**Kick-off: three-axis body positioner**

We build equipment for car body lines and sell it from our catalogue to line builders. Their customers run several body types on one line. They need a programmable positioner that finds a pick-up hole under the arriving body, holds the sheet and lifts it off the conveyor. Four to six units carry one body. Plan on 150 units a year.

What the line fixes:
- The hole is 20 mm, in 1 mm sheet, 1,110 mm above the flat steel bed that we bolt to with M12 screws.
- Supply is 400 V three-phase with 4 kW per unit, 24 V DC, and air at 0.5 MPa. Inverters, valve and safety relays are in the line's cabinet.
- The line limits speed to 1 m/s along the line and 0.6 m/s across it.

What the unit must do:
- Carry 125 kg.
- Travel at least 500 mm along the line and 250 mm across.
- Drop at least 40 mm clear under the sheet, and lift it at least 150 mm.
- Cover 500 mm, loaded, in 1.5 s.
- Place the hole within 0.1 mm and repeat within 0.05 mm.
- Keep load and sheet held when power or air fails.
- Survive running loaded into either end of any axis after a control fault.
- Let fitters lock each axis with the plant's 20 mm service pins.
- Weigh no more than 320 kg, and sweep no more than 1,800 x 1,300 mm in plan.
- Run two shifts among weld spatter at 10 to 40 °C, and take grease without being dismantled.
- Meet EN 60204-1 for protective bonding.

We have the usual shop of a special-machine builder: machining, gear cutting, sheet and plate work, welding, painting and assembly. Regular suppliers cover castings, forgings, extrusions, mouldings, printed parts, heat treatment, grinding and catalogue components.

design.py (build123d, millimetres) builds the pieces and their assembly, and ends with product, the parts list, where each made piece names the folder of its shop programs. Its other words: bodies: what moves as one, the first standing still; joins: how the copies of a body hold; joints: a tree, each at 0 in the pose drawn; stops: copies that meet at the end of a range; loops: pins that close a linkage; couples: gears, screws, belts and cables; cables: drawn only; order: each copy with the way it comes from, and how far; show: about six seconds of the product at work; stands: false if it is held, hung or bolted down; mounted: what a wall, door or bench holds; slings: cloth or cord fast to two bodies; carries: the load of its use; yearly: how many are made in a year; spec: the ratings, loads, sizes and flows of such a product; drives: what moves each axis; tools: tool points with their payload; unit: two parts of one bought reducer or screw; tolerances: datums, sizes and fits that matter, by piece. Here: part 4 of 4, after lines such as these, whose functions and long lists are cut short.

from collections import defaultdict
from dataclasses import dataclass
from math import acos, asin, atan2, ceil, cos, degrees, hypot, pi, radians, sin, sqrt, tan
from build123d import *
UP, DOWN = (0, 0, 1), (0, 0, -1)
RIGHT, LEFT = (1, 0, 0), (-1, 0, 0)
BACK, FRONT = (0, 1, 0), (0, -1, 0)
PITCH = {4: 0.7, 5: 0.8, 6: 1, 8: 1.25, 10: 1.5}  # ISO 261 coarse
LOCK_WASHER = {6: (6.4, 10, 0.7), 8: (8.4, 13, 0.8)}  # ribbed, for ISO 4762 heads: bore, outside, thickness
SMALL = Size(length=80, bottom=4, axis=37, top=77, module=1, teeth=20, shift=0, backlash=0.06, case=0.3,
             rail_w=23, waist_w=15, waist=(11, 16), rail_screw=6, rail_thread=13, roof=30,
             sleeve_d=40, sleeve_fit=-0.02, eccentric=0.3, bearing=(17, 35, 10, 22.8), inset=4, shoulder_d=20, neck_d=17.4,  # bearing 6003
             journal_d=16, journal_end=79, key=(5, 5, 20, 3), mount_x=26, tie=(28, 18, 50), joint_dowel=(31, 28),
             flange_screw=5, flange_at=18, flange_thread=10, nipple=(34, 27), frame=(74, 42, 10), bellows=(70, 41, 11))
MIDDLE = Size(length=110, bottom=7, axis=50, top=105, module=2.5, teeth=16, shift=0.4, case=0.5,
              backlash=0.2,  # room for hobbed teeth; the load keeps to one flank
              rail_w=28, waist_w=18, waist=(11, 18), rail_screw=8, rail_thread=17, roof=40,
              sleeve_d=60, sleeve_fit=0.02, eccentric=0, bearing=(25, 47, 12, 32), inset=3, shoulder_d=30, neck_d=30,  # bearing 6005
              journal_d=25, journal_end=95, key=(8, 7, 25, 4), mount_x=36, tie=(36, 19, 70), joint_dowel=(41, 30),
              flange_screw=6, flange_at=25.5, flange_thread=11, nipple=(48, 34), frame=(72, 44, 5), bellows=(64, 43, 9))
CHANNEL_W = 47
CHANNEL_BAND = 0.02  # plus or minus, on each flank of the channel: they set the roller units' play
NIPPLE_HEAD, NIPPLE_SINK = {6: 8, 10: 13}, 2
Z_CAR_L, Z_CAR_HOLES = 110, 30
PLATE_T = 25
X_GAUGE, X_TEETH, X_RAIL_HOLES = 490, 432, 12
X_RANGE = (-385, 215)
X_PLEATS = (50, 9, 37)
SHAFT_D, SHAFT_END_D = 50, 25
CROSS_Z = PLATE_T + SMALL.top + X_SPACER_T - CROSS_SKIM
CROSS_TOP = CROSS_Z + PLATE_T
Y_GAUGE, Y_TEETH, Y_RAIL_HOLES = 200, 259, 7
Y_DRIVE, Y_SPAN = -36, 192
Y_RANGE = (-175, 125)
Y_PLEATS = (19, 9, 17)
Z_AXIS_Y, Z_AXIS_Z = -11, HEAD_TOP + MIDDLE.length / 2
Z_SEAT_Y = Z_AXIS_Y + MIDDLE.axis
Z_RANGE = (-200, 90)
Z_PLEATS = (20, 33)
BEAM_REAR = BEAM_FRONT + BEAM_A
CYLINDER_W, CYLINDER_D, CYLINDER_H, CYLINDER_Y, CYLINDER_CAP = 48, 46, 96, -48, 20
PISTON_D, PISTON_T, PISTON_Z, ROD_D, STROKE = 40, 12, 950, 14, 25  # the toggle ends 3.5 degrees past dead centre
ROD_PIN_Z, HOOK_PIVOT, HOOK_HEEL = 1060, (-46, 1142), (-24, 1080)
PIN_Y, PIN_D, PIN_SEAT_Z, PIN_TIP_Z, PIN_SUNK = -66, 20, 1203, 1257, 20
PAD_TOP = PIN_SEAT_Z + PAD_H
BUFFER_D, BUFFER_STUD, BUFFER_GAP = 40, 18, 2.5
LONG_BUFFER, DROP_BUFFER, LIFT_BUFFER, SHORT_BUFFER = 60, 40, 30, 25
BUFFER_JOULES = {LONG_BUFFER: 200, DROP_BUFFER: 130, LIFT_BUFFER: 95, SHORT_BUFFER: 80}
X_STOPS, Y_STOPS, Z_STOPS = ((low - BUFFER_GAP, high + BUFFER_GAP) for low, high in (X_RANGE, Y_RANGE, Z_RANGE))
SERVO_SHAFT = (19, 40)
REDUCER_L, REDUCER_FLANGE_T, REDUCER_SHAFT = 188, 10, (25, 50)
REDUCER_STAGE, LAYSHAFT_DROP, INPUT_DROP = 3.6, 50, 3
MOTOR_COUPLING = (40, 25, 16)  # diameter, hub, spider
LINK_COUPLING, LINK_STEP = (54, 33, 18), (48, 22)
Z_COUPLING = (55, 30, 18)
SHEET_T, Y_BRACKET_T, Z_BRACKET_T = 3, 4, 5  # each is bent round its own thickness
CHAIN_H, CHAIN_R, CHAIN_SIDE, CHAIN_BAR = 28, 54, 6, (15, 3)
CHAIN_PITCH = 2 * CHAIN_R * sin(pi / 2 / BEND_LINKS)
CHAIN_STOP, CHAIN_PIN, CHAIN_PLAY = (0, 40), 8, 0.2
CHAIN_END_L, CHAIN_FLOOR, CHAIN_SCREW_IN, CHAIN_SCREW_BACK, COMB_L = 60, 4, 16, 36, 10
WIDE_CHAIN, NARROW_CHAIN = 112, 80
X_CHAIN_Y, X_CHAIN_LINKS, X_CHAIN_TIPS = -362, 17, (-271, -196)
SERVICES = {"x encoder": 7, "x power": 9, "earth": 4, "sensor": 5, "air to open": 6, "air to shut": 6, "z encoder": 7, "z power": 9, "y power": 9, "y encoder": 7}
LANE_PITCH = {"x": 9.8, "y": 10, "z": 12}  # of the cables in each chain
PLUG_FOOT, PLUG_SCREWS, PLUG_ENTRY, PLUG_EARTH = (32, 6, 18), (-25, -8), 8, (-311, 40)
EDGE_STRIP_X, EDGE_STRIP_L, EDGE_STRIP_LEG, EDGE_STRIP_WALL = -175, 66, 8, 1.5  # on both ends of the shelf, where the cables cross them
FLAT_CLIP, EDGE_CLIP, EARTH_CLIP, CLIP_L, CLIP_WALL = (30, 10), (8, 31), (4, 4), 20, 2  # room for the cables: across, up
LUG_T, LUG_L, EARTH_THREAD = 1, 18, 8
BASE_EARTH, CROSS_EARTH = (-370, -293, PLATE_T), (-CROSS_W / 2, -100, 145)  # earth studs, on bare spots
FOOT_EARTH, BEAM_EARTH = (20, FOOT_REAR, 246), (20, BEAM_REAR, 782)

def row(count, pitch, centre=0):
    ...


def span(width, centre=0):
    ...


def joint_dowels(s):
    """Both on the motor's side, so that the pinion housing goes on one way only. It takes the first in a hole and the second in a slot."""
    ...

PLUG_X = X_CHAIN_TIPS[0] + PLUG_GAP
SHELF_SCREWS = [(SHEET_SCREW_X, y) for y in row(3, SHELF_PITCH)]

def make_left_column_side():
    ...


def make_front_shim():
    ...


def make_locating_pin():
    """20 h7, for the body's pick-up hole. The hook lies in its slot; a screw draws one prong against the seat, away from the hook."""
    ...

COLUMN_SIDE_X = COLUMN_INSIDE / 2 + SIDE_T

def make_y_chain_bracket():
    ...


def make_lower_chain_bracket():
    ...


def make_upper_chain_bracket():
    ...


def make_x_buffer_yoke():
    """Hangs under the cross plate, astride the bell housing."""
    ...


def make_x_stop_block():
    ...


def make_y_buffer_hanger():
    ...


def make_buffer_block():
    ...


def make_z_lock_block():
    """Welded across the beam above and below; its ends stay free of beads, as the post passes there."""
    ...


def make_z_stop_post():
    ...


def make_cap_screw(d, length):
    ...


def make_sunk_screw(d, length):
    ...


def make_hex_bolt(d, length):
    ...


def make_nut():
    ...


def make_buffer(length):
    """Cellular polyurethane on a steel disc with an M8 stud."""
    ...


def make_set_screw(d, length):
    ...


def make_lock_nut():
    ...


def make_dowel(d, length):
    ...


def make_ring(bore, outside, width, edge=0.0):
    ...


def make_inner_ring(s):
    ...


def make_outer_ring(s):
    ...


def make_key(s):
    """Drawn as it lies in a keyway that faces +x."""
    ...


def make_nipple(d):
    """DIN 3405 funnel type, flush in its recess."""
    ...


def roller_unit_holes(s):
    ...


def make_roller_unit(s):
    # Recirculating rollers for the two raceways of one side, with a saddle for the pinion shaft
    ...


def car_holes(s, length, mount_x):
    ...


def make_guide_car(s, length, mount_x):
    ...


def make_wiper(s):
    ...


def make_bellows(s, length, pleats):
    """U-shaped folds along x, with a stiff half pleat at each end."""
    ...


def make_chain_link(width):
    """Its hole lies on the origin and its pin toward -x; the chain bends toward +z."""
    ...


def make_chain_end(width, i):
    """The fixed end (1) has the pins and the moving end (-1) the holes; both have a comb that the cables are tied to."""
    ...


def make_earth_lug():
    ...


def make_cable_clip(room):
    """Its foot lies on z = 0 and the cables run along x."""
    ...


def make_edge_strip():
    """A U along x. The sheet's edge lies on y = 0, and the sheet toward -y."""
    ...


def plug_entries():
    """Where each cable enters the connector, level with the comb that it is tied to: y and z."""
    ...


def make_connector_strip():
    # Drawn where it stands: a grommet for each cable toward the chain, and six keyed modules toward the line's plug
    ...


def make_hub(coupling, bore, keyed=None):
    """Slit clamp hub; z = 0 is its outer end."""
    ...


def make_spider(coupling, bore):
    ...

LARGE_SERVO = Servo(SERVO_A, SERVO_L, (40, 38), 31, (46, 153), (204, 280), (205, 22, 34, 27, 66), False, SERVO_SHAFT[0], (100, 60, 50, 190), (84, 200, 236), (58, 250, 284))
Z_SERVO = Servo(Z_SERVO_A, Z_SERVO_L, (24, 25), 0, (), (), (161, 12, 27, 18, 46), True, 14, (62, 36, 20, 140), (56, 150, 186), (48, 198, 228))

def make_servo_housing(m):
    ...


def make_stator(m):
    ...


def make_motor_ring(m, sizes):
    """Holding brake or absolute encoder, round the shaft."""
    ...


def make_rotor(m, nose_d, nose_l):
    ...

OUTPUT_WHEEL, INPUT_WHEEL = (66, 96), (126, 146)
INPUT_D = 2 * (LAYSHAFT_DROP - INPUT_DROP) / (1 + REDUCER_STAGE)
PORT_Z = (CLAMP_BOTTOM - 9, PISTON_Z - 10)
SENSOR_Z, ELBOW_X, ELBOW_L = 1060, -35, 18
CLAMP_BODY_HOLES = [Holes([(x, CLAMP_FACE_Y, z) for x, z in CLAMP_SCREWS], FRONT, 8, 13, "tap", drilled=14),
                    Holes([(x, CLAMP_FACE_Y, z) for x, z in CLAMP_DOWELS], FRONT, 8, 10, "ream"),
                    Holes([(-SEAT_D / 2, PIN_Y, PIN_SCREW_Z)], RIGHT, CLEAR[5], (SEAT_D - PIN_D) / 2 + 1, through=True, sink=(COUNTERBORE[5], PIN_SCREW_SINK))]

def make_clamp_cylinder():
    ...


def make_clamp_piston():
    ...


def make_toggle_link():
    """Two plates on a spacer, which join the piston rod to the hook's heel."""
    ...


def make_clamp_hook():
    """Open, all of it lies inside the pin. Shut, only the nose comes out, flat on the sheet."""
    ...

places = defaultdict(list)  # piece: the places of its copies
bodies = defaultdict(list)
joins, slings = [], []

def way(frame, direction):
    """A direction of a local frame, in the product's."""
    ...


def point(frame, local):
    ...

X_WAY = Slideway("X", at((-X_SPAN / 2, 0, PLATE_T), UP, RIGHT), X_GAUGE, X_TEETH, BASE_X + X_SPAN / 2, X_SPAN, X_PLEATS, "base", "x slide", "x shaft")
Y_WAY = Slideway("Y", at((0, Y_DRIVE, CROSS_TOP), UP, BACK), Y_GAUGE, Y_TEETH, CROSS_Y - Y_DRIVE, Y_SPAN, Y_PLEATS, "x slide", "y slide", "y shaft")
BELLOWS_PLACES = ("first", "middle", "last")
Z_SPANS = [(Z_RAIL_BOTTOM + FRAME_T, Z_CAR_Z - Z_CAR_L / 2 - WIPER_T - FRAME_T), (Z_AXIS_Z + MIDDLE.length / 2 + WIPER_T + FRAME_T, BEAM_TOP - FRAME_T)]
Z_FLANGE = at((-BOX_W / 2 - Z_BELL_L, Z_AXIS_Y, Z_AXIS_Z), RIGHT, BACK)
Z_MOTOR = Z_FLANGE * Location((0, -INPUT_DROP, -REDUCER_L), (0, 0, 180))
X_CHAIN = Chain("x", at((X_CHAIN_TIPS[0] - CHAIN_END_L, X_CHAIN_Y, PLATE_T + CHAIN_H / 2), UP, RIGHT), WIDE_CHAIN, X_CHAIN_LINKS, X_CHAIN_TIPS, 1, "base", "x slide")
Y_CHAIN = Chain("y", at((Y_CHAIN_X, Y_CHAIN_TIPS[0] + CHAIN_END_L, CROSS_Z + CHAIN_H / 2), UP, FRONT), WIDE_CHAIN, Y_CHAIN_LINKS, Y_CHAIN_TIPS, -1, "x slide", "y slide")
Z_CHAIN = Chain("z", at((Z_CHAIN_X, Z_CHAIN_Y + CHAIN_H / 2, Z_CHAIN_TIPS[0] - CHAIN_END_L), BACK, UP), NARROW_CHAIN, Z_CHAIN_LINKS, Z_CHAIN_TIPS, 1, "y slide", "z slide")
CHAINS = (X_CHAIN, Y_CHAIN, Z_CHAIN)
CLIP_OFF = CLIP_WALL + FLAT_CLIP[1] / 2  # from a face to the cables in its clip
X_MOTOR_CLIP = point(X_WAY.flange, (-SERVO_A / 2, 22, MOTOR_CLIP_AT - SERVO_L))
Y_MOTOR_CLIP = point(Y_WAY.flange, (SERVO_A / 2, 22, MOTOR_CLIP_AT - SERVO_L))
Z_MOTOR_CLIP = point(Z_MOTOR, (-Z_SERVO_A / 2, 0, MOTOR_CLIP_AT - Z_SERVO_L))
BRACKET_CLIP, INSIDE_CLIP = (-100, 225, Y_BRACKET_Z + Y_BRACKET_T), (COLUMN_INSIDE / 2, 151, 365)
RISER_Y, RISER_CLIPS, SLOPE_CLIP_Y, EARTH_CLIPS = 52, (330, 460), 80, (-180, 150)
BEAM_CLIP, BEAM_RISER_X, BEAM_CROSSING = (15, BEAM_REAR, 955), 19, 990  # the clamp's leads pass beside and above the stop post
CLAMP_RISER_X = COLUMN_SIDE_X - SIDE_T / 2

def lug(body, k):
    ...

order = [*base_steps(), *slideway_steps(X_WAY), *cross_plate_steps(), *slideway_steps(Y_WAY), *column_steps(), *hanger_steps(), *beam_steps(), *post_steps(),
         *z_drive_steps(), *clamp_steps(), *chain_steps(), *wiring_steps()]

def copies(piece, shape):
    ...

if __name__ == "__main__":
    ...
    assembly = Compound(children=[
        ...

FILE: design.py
        *copies("Clamp cylinder", make_clamp_cylinder()),  # Clamp cylinder
        *copies("Clamp piston", make_clamp_piston()),  # Clamp piston
        *copies("Toggle link", make_toggle_link()),  # Toggle link
        *copies("Clamp hook", make_clamp_hook()),  # Clamp hook
        *copies("Locating pin", make_locating_pin()),  # Locating pin
        *copies("Y chain bracket", make_y_chain_bracket()),  # Y chain bracket
        *copies("Lower chain bracket", make_lower_chain_bracket()),  # Lower chain bracket
        *copies("Upper chain bracket", make_upper_chain_bracket()),  # Upper chain bracket
        *copies("Left column side", make_left_column_side()),  # Left column side
        *copies("Front shim", make_front_shim()),  # Front shim
        *copies("X buffer yoke", make_x_buffer_yoke()),  # X buffer yoke
        *copies("X stop block", make_x_stop_block()),  # X stop block
        *copies("Y buffer hanger", make_y_buffer_hanger()),  # Y buffer hanger
        *copies("Buffer block", make_buffer_block()),  # Buffer block
        *copies("Z lock block", make_z_lock_block()),  # Z lock block
        *copies("Z stop post", make_z_stop_post()),  # Z stop post
        *copies("Buffer 40x60", make_buffer(LONG_BUFFER)),  # Buffer 40x60
        *copies("Buffer 40x40", make_buffer(DROP_BUFFER)),  # Buffer 40x40
        *copies("Buffer 40x30", make_buffer(LIFT_BUFFER)),  # Buffer 40x30
        *copies("Buffer 40x25", make_buffer(SHORT_BUFFER)),  # Buffer 40x25
        *copies("Connector strip", make_connector_strip()),  # Connector strip
        *copies("Small roller unit", make_roller_unit(SMALL)),  # Small roller unit
        *copies("Small inner ring", make_inner_ring(SMALL)),  # Small inner ring
        *copies("Small outer ring", make_outer_ring(SMALL)),  # Small outer ring
        *copies("Small key", make_key(SMALL)),  # Small key
        *copies("Link hub 16", make_hub(LINK_COUPLING, SMALL.journal_d, SMALL)),  # Link hub 16
        *copies("Link spider", make_spider(LINK_COUPLING, 20)),  # Link spider
        *copies("Link hub 25", make_hub(LINK_COUPLING, SHAFT_END_D)),  # Link hub 25
        *copies("Grease nipple M6", make_nipple(6)),  # Grease nipple M6
        *copies("Small wiper", make_wiper(SMALL)),  # Small wiper
        *copies("Small guide car", make_guide_car(SMALL, SMALL.length, SMALL.mount_x)),  # Small guide car
        *copies("X first bellows", make_bellows(SMALL, X_WAY.spans[0][1], X_PLEATS[0])),  # X first bellows
        *copies("X middle bellows", make_bellows(SMALL, X_WAY.spans[1][1], X_PLEATS[1])),  # X middle bellows
        *copies("X last bellows", make_bellows(SMALL, X_WAY.spans[2][1], X_PLEATS[2])),  # X last bellows
        *copies("Motor hub 16", make_hub(MOTOR_COUPLING, SMALL.journal_d, SMALL)),  # Motor hub 16
        *copies("Motor spider", make_spider(MOTOR_COUPLING, 20)),  # Motor spider
        *copies("Motor hub 19", make_hub(MOTOR_COUPLING, SERVO_SHAFT[0])),  # Motor hub 19
        *copies("Servo housing", make_servo_housing(LARGE_SERVO)),  # Servo housing
        *copies("Servo stator", make_stator(LARGE_SERVO)),  # Servo stator
        *copies("Servo brake", make_motor_ring(LARGE_SERVO, LARGE_SERVO.brake)),  # Servo brake
        *copies("Servo encoder", make_motor_ring(LARGE_SERVO, LARGE_SERVO.encoder)),  # Servo encoder
        *copies("Servo rotor", make_rotor(LARGE_SERVO, *SERVO_SHAFT)),  # Servo rotor
        *copies("Y first bellows", make_bellows(SMALL, Y_WAY.spans[0][1], Y_PLEATS[0])),  # Y first bellows
        *copies("Y middle bellows", make_bellows(SMALL, Y_WAY.spans[1][1], Y_PLEATS[1])),  # Y middle bellows
        *copies("Y last bellows", make_bellows(SMALL, Y_WAY.spans[2][1], Y_PLEATS[2])),  # Y last bellows
        *copies("Middle guide car", make_guide_car(MIDDLE, Z_CAR_L, Z_CAR_HOLES)),  # Middle guide car
        *copies("Middle wiper", make_wiper(MIDDLE)),  # Middle wiper
        *copies("Z lower bellows", make_bellows(MIDDLE, Z_SPANS[0][1] - Z_SPANS[0][0], Z_PLEATS[0])),  # Z lower bellows
        *copies("Middle roller unit", make_roller_unit(MIDDLE)),  # Middle roller unit
        *copies("Middle inner ring", make_inner_ring(MIDDLE)),  # Middle inner ring
        *copies("Middle outer ring", make_outer_ring(MIDDLE)),  # Middle outer ring
        *copies("Middle key", make_key(MIDDLE)),  # Middle key
        *copies("Grease nipple M10", make_nipple(10)),  # Grease nipple M10
        *copies("Washer M8", make_ring(8.4, 16, 1.6)),  # Washer M8
        *copies("Locking washer M6", make_ring(*LOCK_WASHER[6])),  # Locking washer M6
        *copies("Locking washer M8", make_ring(*LOCK_WASHER[8])),  # Locking washer M8
        *copies("Z upper bellows", make_bellows(MIDDLE, Z_SPANS[1][1] - Z_SPANS[1][0], Z_PLEATS[1])),  # Z upper bellows
        *copies("Z hub", make_hub(Z_COUPLING, MIDDLE.journal_d, MIDDLE)),  # Z hub
        *copies("Z spider", make_spider(Z_COUPLING, 27)),  # Z spider
        *copies("Z servo housing", make_servo_housing(Z_SERVO)),  # Z servo housing
        *copies("Z servo stator", make_stator(Z_SERVO)),  # Z servo stator
        *copies("Z servo brake", make_motor_ring(Z_SERVO, Z_SERVO.brake)),  # Z servo brake
        *copies("Z servo encoder", make_motor_ring(Z_SERVO, Z_SERVO.encoder)),  # Z servo encoder
        *copies("Z servo rotor", make_rotor(Z_SERVO, INPUT_D - 0.4, REDUCER_L - INPUT_WHEEL[0])),  # Z servo rotor
        *copies("Wide chain link", make_chain_link(WIDE_CHAIN)),  # Wide chain link
        *copies("Wide fixed end", make_chain_end(WIDE_CHAIN, 1)),  # Wide fixed end
        *copies("Wide moving end", make_chain_end(WIDE_CHAIN, -1)),  # Wide moving end
        *copies("Narrow chain link", make_chain_link(NARROW_CHAIN)),  # Narrow chain link
        *copies("Narrow fixed end", make_chain_end(NARROW_CHAIN, 1)),  # Narrow fixed end
        *copies("Narrow moving end", make_chain_end(NARROW_CHAIN, -1)),  # Narrow moving end
        *copies("Earth lug", make_earth_lug()),  # Earth lug
        *copies("Flat cable clip", make_cable_clip(FLAT_CLIP)),  # Flat cable clip
        *copies("Edge cable clip", make_cable_clip(EDGE_CLIP)),  # Edge cable clip
        *copies("Earth cable clip", make_cable_clip(EARTH_CLIP)),  # Earth cable clip
        *copies("Edge strip", make_edge_strip()),  # Edge strip
        *copies("Countersunk screw M4x8", make_sunk_screw(4, 8)),  # Countersunk screw M4x8
        *copies("Countersunk screw M4x10", make_sunk_screw(4, 10)),  # Countersunk screw M4x10
        *copies("Countersunk screw M4x12", make_sunk_screw(4, 12)),  # Countersunk screw M4x12
        *copies("Countersunk screw M5x10", make_sunk_screw(5, 10)),  # Countersunk screw M5x10
        *copies("Countersunk screw M5x16", make_sunk_screw(5, 16)),  # Countersunk screw M5x16
        *copies("Dowel 6x16", make_dowel(6, 16)),  # Dowel 6x16
        *copies("Dowel 6x20", make_dowel(6, 20)),  # Dowel 6x20
        *copies("Dowel 6x50", make_dowel(6, 50)),  # Dowel 6x50
        *copies("Dowel 8x20", make_dowel(8, 20)),  # Dowel 8x20
        *copies("Hex bolt M8x20", make_hex_bolt(8, 20)),  # Hex bolt M8x20
        *copies("Hex bolt M8x30", make_hex_bolt(8, 30)),  # Hex bolt M8x30
        *copies("Nut M8", make_nut()),  # Nut M8
        *copies("Lock nut M5", make_lock_nut()),  # Lock nut M5
        *copies("Screw M5x8", make_cap_screw(5, 8)),  # Screw M5x8
        *copies("Screw M5x10", make_cap_screw(5, 10)),  # Screw M5x10
        *copies("Screw M5x16", make_cap_screw(5, 16)),  # Screw M5x16
        *copies("Screw M6x10", make_cap_screw(6, 10)),  # Screw M6x10
        *copies("Screw M6x12", make_cap_screw(6, 12)),  # Screw M6x12
        *copies("Screw M6x16", make_cap_screw(6, 16)),  # Screw M6x16
        *copies("Screw M6x25", make_cap_screw(6, 25)),  # Screw M6x25
        *copies("Screw M6x30", make_cap_screw(6, 30)),  # Screw M6x30
        *copies("Screw M6x50", make_cap_screw(6, 50)),  # Screw M6x50
        *copies("Screw M6x70", make_cap_screw(6, 70)),  # Screw M6x70
        *copies("Screw M8x16", make_cap_screw(8, 16)),  # Screw M8x16
        *copies("Screw M8x20", make_cap_screw(8, 20)),  # Screw M8x20
        *copies("Screw M8x25", make_cap_screw(8, 25)),  # Screw M8x25
        *copies("Screw M8x35", make_cap_screw(8, 35)),  # Screw M8x35
        *copies("Screw M8x45", make_cap_screw(8, 45)),  # Screw M8x45
        *copies("Screw M8x60", make_cap_screw(8, 60)),  # Screw M8x60
        *copies("Screw M8x70", make_cap_screw(8, 70)),  # Screw M8x70
        *copies("Screw M8x100", make_cap_screw(8, 100)),  # Screw M8x100
        *copies("Screw M10x30", make_cap_screw(10, 30)),  # Screw M10x30
        *copies("Screw M10x50", make_cap_screw(10, 50)),  # Screw M10x50
        *copies("Set screw M5x16", make_set_screw(5, 16)),  # Set screw M5x16
    ])

MAGENTA, BRIGHT, MOTOR_GREY, CHAIN_GREY = "#b4006c paint", "aluminium", "#9a9a9a paint", "#666868 plastic"
S355, S235, C45, CASE_STEEL = "structural steel S355", "mild steel S235", "steel C45", "case-hardening steel 16MnCr5"
ALUMINIUM, SHEET_ALUMINIUM = "aluminium 6061-T6", "aluminium 5052-H32"
STEEL_DENSITY = 0.00785  # g/mm3


def threads(*patterns):
    found = [t for h in patterns for t in h.threads()]
    return {"threads": found} if found else {}


def made(material, finish, *names):
    return {name: {"folder": name.lower().replace(" ", "_"), "material": material, "finish": finish} for name in names}


def unit(name, **parts):
    """The parts of one bought unit: grams, material, finish and tapped holes of each."""
    return {piece.replace("_", " "): {"bought": name, "grams": grams, "material": material, "finish": finish, **threads(*holes)} for piece, (grams, material, finish, *holes) in parts.items()}


def bought(piece, name, *sizes):
    return unit(name, **{piece: sizes})


STANDARDS = {"Screw": "ISO4762", "Countersunk screw": "ISO10642", "Hex bolt": "ISO4017", "Set screw": "ISO4026", "Nut": "ISO4032", "Lock nut": "ISO7040", "Dowel": "ISO2338", "Washer": "ISO7089"}
pieces = {
    **made(S355, MAGENTA, "Base plate", "Cross plate", "X lock block", "Y lock block", "Column foot", "Column web", "Column side", "Column head", "Column gusset",
           "Front plate", "Beam tube", "Rail seat", "Beam cap", "Beam end", "Clamp plate", "Beam rib", "Left column side",
           "X buffer yoke", "X stop block", "Y buffer hanger", "Buffer block", "Z lock block", "Z stop post"),
    **made(S235, "steel", "Front shim"),
    **made(S235, MAGENTA, "X chain tray", "X chain bracket", "Cable shelf", "Y chain tray", "Y chain bracket", "Lower chain bracket", "Upper chain bracket"),
    **made(C45, "steel", "X rack rail", "Y rack rail", "Z rack rail", "Connecting shaft"),
    **made(CASE_STEEL, "steel", "End pinion", "Through pinion", "Z pinion", "Locating pin"),
    **made(ALUMINIUM, BRIGHT, "Small guide housing", "Small pinion housing", "Middle guide housing", "Middle pinion housing", "X spacer", "Car spacer"),
    **made(ALUMINIUM, MAGENTA, "Eccentric sleeve", "Bearing sleeve", "Bell housing", "Z bell housing"),
    **made(SHEET_ALUMINIUM, BRIGHT, "End plate", "Small bellows frame", "Middle bellows frame"),
    **unit("synchronous servo motor 400 V 1.4 kW, 4.5 Nm, 9.5 Nm peak, 3000 rpm, with thermal protector, 24 V holding brake 9 Nm and absolute encoder",
           Servo_housing=(3300, "aluminium", MOTOR_GREY), Servo_stator=(3900, "steel", "copper"), Servo_rotor=(2600, "steel", "steel"),
           Servo_brake=(900, "steel", "blackened steel"), Servo_encoder=(200, "aluminium", "black plastic")),
    **unit("servo geared motor 400 V 1.2 kW, 2.6 Nm, 5.8 Nm peak, 4500 rpm, with thermal protector, 24 V holding brake 4 Nm, absolute encoder and helical reducer 12.96:1",
           Reducer_case=(3400, "aluminium", MOTOR_GREY), Reducer_output=(1500, "steel", "steel"), Reducer_layshaft=(800, "steel", "steel"),
           Z_servo_housing=(1300, "aluminium", MOTOR_GREY), Z_servo_stator=(1500, "steel", "copper"), Z_servo_rotor=(1000, "steel", "steel"),
           Z_servo_brake=(500, "steel", "blackened steel"), Z_servo_encoder=(150, "aluminium", "black plastic")),
    **unit("pneumatic pin clamp, cylinder 40 mm, 0.4 to 0.6 MPa, 2200 N, with toggle lock and 24 V sensor",
           Clamp_body=(2100, "aluminium", BRIGHT, *CLAMP_BODY_HOLES), Clamp_sensor=(80, "aluminium", BRIGHT), Cylinder_cap=(110, "aluminium", BRIGHT),
           Clamp_cylinder=(330, "aluminium", MOTOR_GREY), Clamp_piston=(220, "steel", "steel"), Toggle_link=(25, "steel", "blackened steel"), Clamp_hook=(120, "steel", "blackened steel")),
    **unit("backlash-free jaw coupling 40 x 66, 21 Nm, clamp hubs", Motor_hub_16=(70, "aluminium", BRIGHT), Motor_hub_19=(65, "aluminium", BRIGHT), Motor_spider=(15, "TPU", "black plastic")),
    **unit("backlash-free jaw coupling 54 x 84, 60 Nm, clamp hubs", Link_hub_16=(180, "aluminium", "chrome"), Link_hub_25=(160, "aluminium", "chrome"), Link_spider=(35, "TPU", "black plastic")),
    **unit("backlash-free jaw coupling 55 x 78, 75 Nm, 150 Nm peak, clamp hubs", Z_hub=(160, "aluminium", BRIGHT), Z_spider=(35, "TPU", "black plastic")),
    **bought("Small roller unit", "recirculating roller guide unit, size 25", 200, "bearing steel", "steel", roller_unit_holes(SMALL)),
    **bought("Middle roller unit", "recirculating roller guide unit, size 30", 330, "bearing steel", "steel", roller_unit_holes(MIDDLE)),
    **bought("Small guide car", "roller guide carriage, size 25", 1150, "bearing steel", "steel", *car_holes(SMALL, SMALL.length, SMALL.mount_x)),
    **bought("Middle guide car", "roller guide carriage, size 30", 2200, "bearing steel", "steel", *car_holes(MIDDLE, Z_CAR_L, Z_CAR_HOLES)),
    **bought("Small wiper", "end wiper for roller guide, size 25", 5, "rubber NBR", "black rubber"),
    **bought("Middle wiper", "end wiper for roller guide, size 30", 5, "rubber NBR", "black rubber"),
    **bought("Small key", "parallel key DIN 6885 A 5x5x20", 4, "steel", "steel"),
    **bought("Middle key", "parallel key DIN 6885 A 8x7x25", 10, "steel", "steel"),
    **{f"{kind} {part}": {"bought": f"cable drag chain, {width - 2 * CHAIN_SIDE} x 22 inside, R{CHAIN_R}: {part}", "material": "PA6-GF30", "finish": CHAIN_GREY, "grams": round(grams * width)}
       for kind, width in (("Wide", WIDE_CHAIN), ("Narrow", NARROW_CHAIN)) for part, grams in (("chain link", 0.25), ("fixed end", 0.35), ("moving end", 0.35))},
    **{f"Locking washer M{d}": {"bought": f"ribbed locking washer M{d}, {bore} x {outside} x {t}", "material": "spring steel", "finish": "zinc steel",
                                "grams": round(STEEL_DENSITY * pi / 4 * (outside ** 2 - bore ** 2) * t, 1)}
       for d, (bore, outside, t) in LOCK_WASHER.items()},
    **bought("Edge strip", f"clip-on edge protection strip with steel core, for {SHEET_T} mm sheet, {EDGE_STRIP_L} long", 4, "PVC", "black plastic"),
    **bought("Earth lug", "ring terminal DIN 46234, M5, 4 mm2", 2, "copper", "zinc steel"),
    **{f"{kind} cable clip": {"bought": f"cable clip for bonding, {across} x {up} inside, to 120 C", "material": "PA6", "finish": "black plastic", "grams": round((across + up) / 10)}
       for kind, (across, up) in (("Flat", FLAT_CLIP), ("Edge", EDGE_CLIP), ("Earth", EARTH_CLIP))},
    **bought("Connector strip", "modular connector size 24 B with cable grommets: 3 x 6 contacts 500 V 16 A, 2 x 17 screened signal contacts, 2 air ports 6 mm, earth",
             480, "aluminium", "#666868 paint"),
    **{f"Buffer {BUFFER_D}x{length}": {"bought": f"cellular polyurethane buffer {BUFFER_D} x {length}, {joules} J, with steel stud M8", "material": "TPU", "finish": "#1c1c1c rubber",
                                       "grams": round(30 + 0.65 * length), "threads": [{"male": True, "d": 8, "pitch": PITCH[8], "from": [0, 0, 0], "to": [0, 0, -BUFFER_STUD]}]}
       for length, joules in BUFFER_JOULES.items()},
    **{f"{tag} {where} bellows": {"bought": f"guideway bellows, spatter-proof coated fabric, {count} pleats", "material": "fabric", "finish": "#1c1c1c rubber", "grams": 4 * count}
       for tag, names, counts in (("X", BELLOWS_PLACES, X_PLEATS), ("Y", BELLOWS_PLACES, Y_PLEATS), ("Z", ("lower", "upper"), Z_PLEATS)) for where, count in zip(names, counts)},
    **{f"Grease nipple M{d}": {"bought": f"flush grease nipple DIN 3405 M{d}x1", "material": "steel", "finish": "zinc steel", "grams": d / 3,
                               "threads": [{"male": True, "d": d, "pitch": 1, "from": [0, 0, 0], "to": [0, 0, -5.5]}]} for d in NIPPLE_HEAD},
    # The bearings are sealed (2RS) and greased for life; their balls and seals go with the outer ring
    **{f"{size} {ring} ring": {"bought": f"BEARING {number}"} for size, number in (("Small", 6003), ("Middle", 6005)) for ring in ("inner", "outer")},
    **{name: {"bought": f"{STANDARDS[kind]} {size}", "finish": "steel" if kind == "Dowel" else "zinc steel"} for name in places for kind, _, size in [name.rpartition(" ")] if kind in STANDARDS},
}

Z_RATIO = REDUCER_STAGE ** 2
GEARBOX_EFFICIENCY, REDUCER_EFFICIENCY = 0.92, 0.97
PICK_UP_Z = -100  # where the pin meets the body on its conveyor


def rack_drive(joint, by, s, rated, peak, rpm, ratio=1.0):
    """Force and speed at the slide from the motor's torques in N m."""
    gain = ratio * GEARBOX_EFFICIENCY * (REDUCER_EFFICIENCY if ratio > 1 else 1) * 1000 / s.radius
    return {"joint": joint, "by": by, "rated": round(rated * gain), "peak": round(peak * gain), "speed": min(3000, round(rpm / 60 / ratio * 2 * pi * s.radius)), "brake": True}


def channel_tolerances(s):
    """The roller units seat on the channel's roof and flanks, which are finished in one pass."""
    x, z = s.length / 2 - 4, s.bottom + 3
    return {"general": "ISO 2768-mK", "datums": [[x, 0, s.roof], [x, -CHANNEL_W / 2, z], [*joint_dowels(s)[0], s.axis - 4]],
            "features": [{"at": [x, y, z], "place": CHANNEL_BAND} for y in span(CHANNEL_W)]}


def hinge(name, on, moves, where, axis, **more):
    return {"name": name, "type": "hinge", "on": on, "moves": moves, "at": list(where), "axis": list(axis), **more}


def slide(name, on, moves, where, axis, travel):
    return {"name": name, "type": "slide", "on": on, "moves": moves, "at": list(where), "axis": list(axis), "range": list(travel)}


def chain_hinges(c):
    return [hinge(name, on, name, point(seat, (0, 0, 0)), way(seat, BACK), range=[round(stop - bend, 3) for stop in CHAIN_STOP], limp=True)
            for name, on, seat, bend in zip(c.names, [c.fixed, *c.names], c.seats, c.bends())]


def rolled(c, travel):
    """The links' angles at this travel of the slide; the two at the crown of the bend follow from the rest."""
    headings = c.headings(travel)
    crown = min(range(c.links), key=lambda k: abs(headings[k] - 108))
    return {name: round(b - a, 3) + 0.0 for k, (name, a, b) in enumerate(zip(c.names, c.bends(), c.bends(travel))) if k not in (crown, crown + 1)}


def cycle(*moves):
    """The show."""
    now, steps = defaultdict(float), []
    for goal, seconds in moves:
        count = ceil(max(abs(goal[axis] - now[axis]) for axis in goal) / 40)
        for k in range(1, count + 1):
            pose = {axis: round(now[axis] + (goal[axis] - now[axis]) * k / count, 2) for axis in goal}
            links = {name: angle for c in CHAINS if c.tag in pose for name, angle in rolled(c, pose[c.tag]).items()}
            share = (acos(1 - 2 * k / count) - acos(1 - 2 * (k - 1) / count)) / pi
            steps.append({"move": {**pose, **links}, "seconds": round(seconds * share, 3), "steady": count > 1})
        now.update(goal)
    return steps


# ================================================================ cables and hoses
CARRIED = {"x": list(SERVICES), "y": list(SERVICES)[:1:-1], "z": list(SERVICES)[5:1:-1]}  # side by side in each chain, toward its +y
DUCT_X, DUCT_Z, DUCT_Y = -143, 148.5, (-260, 235)  # along the cross plate's left edge, over the shelf
RISER_X, BEAM_SIDE_X = -COLUMN_SIDE_X - CLIP_OFF, -45
PAIR, BUNDLE = 12, 7  # from cable to cable in a clip


def lane(c, service):
    carried = CARRIED[c.tag]
    return row(len(carried), LANE_PITCH[c.tag])[carried.index(service)]


def mouth(c, service, moving):
    """Where a cable passes a chain's first or last pin."""
    return point(c.seats[-1] if moving else c.frame, (0, lane(c, service), 0))


def through(c, service):
    return [[body, point(seat, (-CHAIN_PITCH / 2, lane(c, service), 0)), way(seat, LEFT)] for body, seat in zip(c.names, c.seats)]


def tied(body, service, *route):
    """Straight runs on one body, rounded at each corner to three diameters and a little."""
    points = [Vector(*p) for p in route]
    ways = [(b - a).normalized() for a, b in zip(points, points[1:])]
    stations = [(points[0], ways[0])]
    for corner, before, after in zip(points[1:], ways, ways[1:]):
        lead = 3.1 * SERVICES[service] * tan(radians(before.get_angle(after)) / 2)
        stations += [(corner - before * lead, before), (corner + after * lead, after)]
    return [[body, [round(v, 1) for v in p], [round(v, 3) + 0.0 for v in heading]] for p, heading in [*stations, (points[-1], ways[-1])]]


def into_motor(m, flange, side, behind):
    """The last corner, so far behind the motor's rear, and the socket's insert."""
    back, apart, high, _, length = m.plug
    return [point(flange, (side * apart, m.side / 2 + high, z)) for z in (-m.length - behind, 6 - back - length)]


def from_strip(service):
    """Out of the connector's grommet, over the comb that it is tied to, and through the X chain."""
    entry = plug_entries()[service]
    return [*[["base", [x, *entry], list(LEFT)] for x in (PLUG_X + PLUG_ENTRY, X_CHAIN_TIPS[0] - COMB_L)], *through(X_CHAIN, service)]


def up_the_column(service, place):
    """Up the inside of the right side, along its slope so many places from the edge, and over into the Z chain."""
    inside, off, level = INSIDE_CLIP[0] - CLIP_OFF, BUNDLE * place, 670 + 5 * CARRIED["z"].index(service)
    entry = mouth(Z_CHAIN, service, False)
    slope = [(x, y + off, 564 - y + 3 * place) for x, y in ((inside, 140), (CLAMP_RISER_X, 110), (CLAMP_RISER_X, 55))]
    return [(inside, 140 + off, 330 + 3 * place), *slope, (*slope[-1][:2], level), (*entry[:2], level), entry]


def wire(name, service, stations):
    return {"name": name, "d": SERVICES[service], "finish": "#4a4c4c rubber", "through": stations}


def cable(service):
    """From the connector strip through the chains to its motor, sensor or port."""
    d, power = SERVICES[service], service.endswith("power")
    side = 1 if power else -1
    start, stations = mouth(X_CHAIN, service, True), from_strip(service)
    if service.startswith("x"):  # tied under the shelf, across its edge strips
        x, under, (turn, socket) = (-178 if power else -168), CROSS_Z - SHEET_T - EDGE_STRIP_WALL - d / 2, into_motor(LARGE_SERVO, X_WAY.flange, side, 30 if power else 12)
        beside, z = X_MOTOR_CLIP[0] - CLIP_OFF, X_MOTOR_CLIP[2] - side * PAIR / 2
        stations += tied("x slide", service, start, (x, start[1], 143), (x, -295, 143), (x - 18, -215, under), (x - 18, 200, under), (beside, 470, z), (beside, turn[1], z), turn, socket)
    else:  # tied on the shelf
        nearer = CARRIED["y"][CARRIED["y"].index(service) + 1:]
        x, entry = DUCT_X - sum(SERVICES[s] + 0.8 for s in nearer) - d / 2, mouth(Y_CHAIN, service, False)
        stations += tied("x slide", service, start, (x, start[1], DUCT_Z), (x, DUCT_Y[0], DUCT_Z), *[(x, y, CROSS_Z + d / 2) for _, y in SHELF_SCREWS[::2]],
                         (entry[0], DUCT_Y[1], entry[2]), entry) + through(Y_CHAIN, service)
        start = mouth(Y_CHAIN, service, True)
    if service.startswith("y"):
        y, z, (turn, socket) = Y_MOTOR_CLIP[1] + CLIP_OFF, Y_MOTOR_CLIP[2] + side * PAIR / 2, into_motor(LARGE_SERVO, Y_WAY.flange, side, 14 if power else 26)
        stations += tied("y slide", service, start, (start[0], 200, start[2]), (start[0], y, z), (turn[0], y, z), turn, socket)
    elif service.startswith("z"):
        off, (turn, socket) = -side * PAIR / 2, into_motor(Z_SERVO, Z_MOTOR, -side, 13 if power else 25)
        y, z = Z_MOTOR_CLIP[1] + CLIP_OFF, Z_MOTOR_CLIP[2] + off
        stations += tied("y slide", service, start, (start[0], RISER_Y + off, 266), (RISER_X, RISER_Y + off, 266), (RISER_X, RISER_Y + off, 490), (RISER_X, 74 + off, 600 + off),
                         (-300, 62, z), (-400, y, z), (turn[0], y, z), turn, socket)
    elif service in CARRIED["z"]:
        k = CARRIED["z"].index(service)
        riser, behind = up_the_column(service, k + 1), (BRACKET_CLIP[1] + BUNDLE * (k - 1.5), BRACKET_CLIP[2] + CLIP_OFF)
        stations += tied("y slide", service, start, (start[0], *behind), (riser[0][0], *behind), *riser) + through(Z_CHAIN, service)
        start, level = mouth(Z_CHAIN, service, True), BEAM_EARTH[2] - BUNDLE * (3 - k)
        x, y, z = BEAM_RISER_X + BUNDLE * (k - 1), BEAM_REAR + CLIP_OFF, (*PORT_Z[::-1], SENSOR_Z)[k]
        over = max(z, BEAM_CROSSING)
        stations += tied("z slide", service, start, (*start[:2], level), (x, start[1] + 1, level), (x, y, over), (BEAM_SIDE_X, y, over), (BEAM_SIDE_X, 20, z), (ELBOW_X, -15, z),
                         (ELBOW_X, CYLINDER_Y + ELBOW_L - 6, z))
    return wire(service, service, stations)


def earth_wires():
    """One to the base, and one from stud to stud through the three chains, so that no guide or bearing has to carry a fault's current."""
    def crimp(body, k, lead):
        return point(lug(body, k), (LUG_L + lead, 0, 3))

    def run(body, *route):
        return tied(body, "earth", *route)

    (x_end, y_end, z_end), y_entry = (mouth(c, "earth", True) for c in CHAINS), mouth(Y_CHAIN, "earth", False)
    edge, behind = DUCT_X - 1, (BRACKET_CLIP[1] + 1.5 * BUNDLE, BRACKET_CLIP[2] + CLIP_OFF)
    routes = {"base": run("base", (PLUG_X + PLUG_ENTRY, *PLUG_EARTH), (PLUG_X - 10, *PLUG_EARTH), crimp("base", 0, 60), crimp("base", 0, 0)),
              "x slide": from_strip("earth") + run("x slide", x_end, (edge, x_end[1], DUCT_Z), (edge, DUCT_Y[0], CROSS_EARTH[2]), crimp("x slide", 0, 30), crimp("x slide", 0, 0)),
              "y slide": run("x slide", crimp("x slide", 1, 0), crimp("x slide", 1, 250), (y_entry[0], DUCT_Y[1], y_entry[2]), y_entry) + through(Y_CHAIN, "earth")
              + run("y slide", y_end, (y_end[0], *behind), (-80, *behind), (-55, 230, 259), (-35, 207, 257), crimp("y slide", 0, 15), crimp("y slide", 0, 0)),
              "z slide": run("y slide", crimp("y slide", 1, 0), crimp("y slide", 1, 15), (INSIDE_CLIP[0] - CLIP_OFF, 180, 287), *up_the_column("earth", 0)) + through(Z_CHAIN, "earth")
              + run("z slide", z_end, (*z_end[:2], BEAM_EARTH[2]), crimp("z slide", 0, 20), crimp("z slide", 0, 0))}
    return [wire(f"earth to {body}", "earth", stations) for body, stations in routes.items()]


product = {
    "name": "Three-axis rack-and-pinion body positioner",
    "yearly": 150,
    "pieces": pieces,
    "bodies": dict(bodies),
    "joins": joins,
    "joints": [
        # The slides run from buffer to buffer. The controller keeps them 2.5 mm short of both, from the absolute encoders, whose zeros are set on the three service pins.
        # The inverters' safe speed limit is 1 m/s on X and 0.6 m/s on Y. The buffers take a crash at those speeds and at Z's full speed, with the payload and a drive that pushes on at its peak.
        slide("x", "base", "x slide", (0, -X_GAUGE / 2, PLATE_T + SMALL.waist[0]), RIGHT, X_STOPS),
        slide("y", "x slide", "y slide", (Y_GAUGE / 2, Y_DRIVE, CROSS_TOP + SMALL.waist[0]), BACK, Y_STOPS),
        slide("z", "y slide", "z slide", (0, Z_SEAT_Y - MIDDLE.waist[0], Z_AXIS_Z), UP, Z_STOPS),
        hinge("x pinions", "x slide", "x shaft", point(X_WAY.frame, (0, 0, SMALL.axis)), BACK),
        hinge("y pinions", "y slide", "y shaft", point(Y_WAY.frame, (0, 0, SMALL.axis)), LEFT),
        hinge("z pinion", "y slide", "z shaft", (0, Z_AXIS_Y, Z_AXIS_Z), RIGHT),
        hinge("z layshaft", "y slide", "z layshaft", point(Z_FLANGE, (0, -LAYSHAFT_DROP, -INPUT_WHEEL[0])), RIGHT),
        hinge("z rotor", "y slide", "z rotor", point(Z_MOTOR, (0, 0, 0)), RIGHT),
        slide("clamp", "z slide", "piston", (0, CYLINDER_Y, PISTON_Z), UP, (0, STROKE)),
        hinge("toggle", "piston", "toggle", (0, CYLINDER_Y, ROD_PIN_Z), RIGHT),
        hinge("hook", "z slide", "hook", (0, *HOOK_PIVOT), RIGHT),
        *[link for c in CHAINS for link in chain_hinges(c)],
    ],
    "loops": [{"between": ["toggle", "hook"], "at": [0, *HOOK_HEEL], "axis": list(RIGHT)},
              *[{"between": [c.names[-1], c.moving], "at": point(c.seats[-1], (0, 0, 0)), "axis": way(c.frame, BACK)} for c in CHAINS]],
    "stops": [*[{"joint": "x", "at": end, "between": [f"Buffer 40x60-{k}", f"X stop block-{k}"]} for k, end in enumerate(X_STOPS, 1)],
              *[{"joint": "y", "at": end, "between": [f"Buffer 40x25-{k}", f"X spacer-{k}"]} for k, end in enumerate(Y_STOPS, 1)],
              *[{"joint": "z", "at": end, "between": ["Z lock block-1", buffer]} for end, buffer in zip(Z_STOPS, ("Buffer 40x40-1", "Buffer 40x30-1"))],
              *[{"joint": "clamp", "at": end, "between": ["Clamp piston-1", "Clamp cylinder-1"]} for end in (0, STROKE)]],
    "couples": [
        {"follows": "x pinions", "drive": "x", "ratio": degrees(1 / SMALL.radius), "between": ["Through pinion-1", "X rack rail-2"]},
        {"follows": "y pinions", "drive": "y", "ratio": degrees(1 / SMALL.radius), "between": ["Through pinion-2", "Y rack rail-2"]},
        {"follows": "z pinion", "drive": "z", "ratio": degrees(1 / MIDDLE.radius), "between": ["Z pinion-1", "Z rack rail-1"]},
        {"follows": "z layshaft", "drive": "z pinion", "ratio": -REDUCER_STAGE, "between": ["Reducer layshaft-1", "Reducer output-1"], "unit": True},
        {"follows": "z rotor", "drive": "z layshaft", "ratio": -REDUCER_STAGE, "between": ["Z servo rotor-1", "Reducer layshaft-1"], "unit": True},
    ],
    "drives": [
        rack_drive("x", ["Servo stator-1", "Servo rotor-1"], SMALL, 4.5, 9.5, 3000),
        rack_drive("y", ["Servo stator-2", "Servo rotor-2"], SMALL, 4.5, 9.5, 3000),
        rack_drive("z", ["Z servo stator-1", "Z servo rotor-1"], MIDDLE, 2.6, 5.8, 4500, Z_RATIO),
        {"joint": "clamp", "by": ["Clamp cylinder-1", "Clamp piston-1"], "rated": round(0.5 * pi * PISTON_D ** 2 / 4), "peak": round(0.6 * pi * PISTON_D ** 2 / 4), "speed": 100},
    ],
    # The body's weight lies on the four pads round the pin, which only locates it.
    "tools": [{"on": "Locating pin-1", "at": [0, PIN_Y, PAD_TOP], "payload_kg": 125}],
    "slings": slings,
    "tolerances": {"Small guide housing": channel_tolerances(SMALL), "Middle guide housing": channel_tolerances(MIDDLE)},

    # The line's cabinet holds the inverters, the 24 V supply, the valve and the stop circuit; all of them end at the connector strip. The cables are chain types, for a bend of 6 diameters.
    # 400 V 3~ through a 16 A circuit breaker to three inverters of 4 A, 12 A peak, with a braking resistor. x, y and z power: 4 x 0.75 mm2 to the stator (3 A, 9 A peak), 2 x 0.34 mm2 to the brake.
    # 24 V DC, fused at 5 A: each inverter's brake output (0.7 A); the clamp's two switches (0.1 A) go by the sensor cable, 4 x 0.34 mm2, to two inputs.
    # 10 V, 0.2 A, from each inverter's feedback input: x, y and z encoder, 4 screened pairs, one of them for the winding's thermal protector.
    # Air, 0.5 MPa, from a 5/2 valve that keeps its place without power: two 6 mm hoses. Earth: 4 mm2 to a stud on each of the four bodies; each motor by its own cable.
    # The line's two-channel stop buttons and gates cut the inverters' torque (STO) and the brakes' 24 V; the toggle keeps the clamp shut.
    # The slides, the open couplings and the clamp are guarded by the line's fence. Cables are tied at the chains' combs and the shelf; the ties aren't drawn
    "cables": [cable(service) for service in SERVICES if service != "earth"] + earth_wires(),
    "order": order,
    "show": cycle(({"z": Z_RANGE[0]}, 0.8), ({"x": X_RANGE[0], "y": Y_RANGE[0]}, 1.2), ({"z": PICK_UP_Z}, 0.5), ({"clamp": STROKE}, 0.4), ({"z": Z_RANGE[1]}, 0.8),
                  ({"x": X_RANGE[1], "y": Y_RANGE[1]}, 1.4), ({"z": PICK_UP_Z}, 0.7), ({"clamp": 0}, 0.4), ({"x": 0, "y": 0, "z": 0}, 0.8)),
    "carries": [{"on": ["Clamp body-1"], "newtons": 1230}],
    "stands": False,
    # Twelve M12 screws and levelling shims hold the base on the line's bed, which is 100 mm high or more and ends at the base's rear edge, so that the X motor hangs free.
    "mounted": ["Base plate-1"],  # the finished unit is lifted there by slings through the base's windows; the bed is left out
    "spec": {"grams": 285000, "volts": 400, "watts": 4000,
             "flows": [{"of": "air", "bar": 6, "in": [ELBOW_X, CYLINDER_Y + 6, port], "out": [x, CYLINDER_Y, z], "bore": 4}
                       for port, x, z in ((PORT_Z[1], -4, PISTON_Z - 5), (PORT_Z[0], -14, PISTON_Z + PISTON_T + 10))]},
}
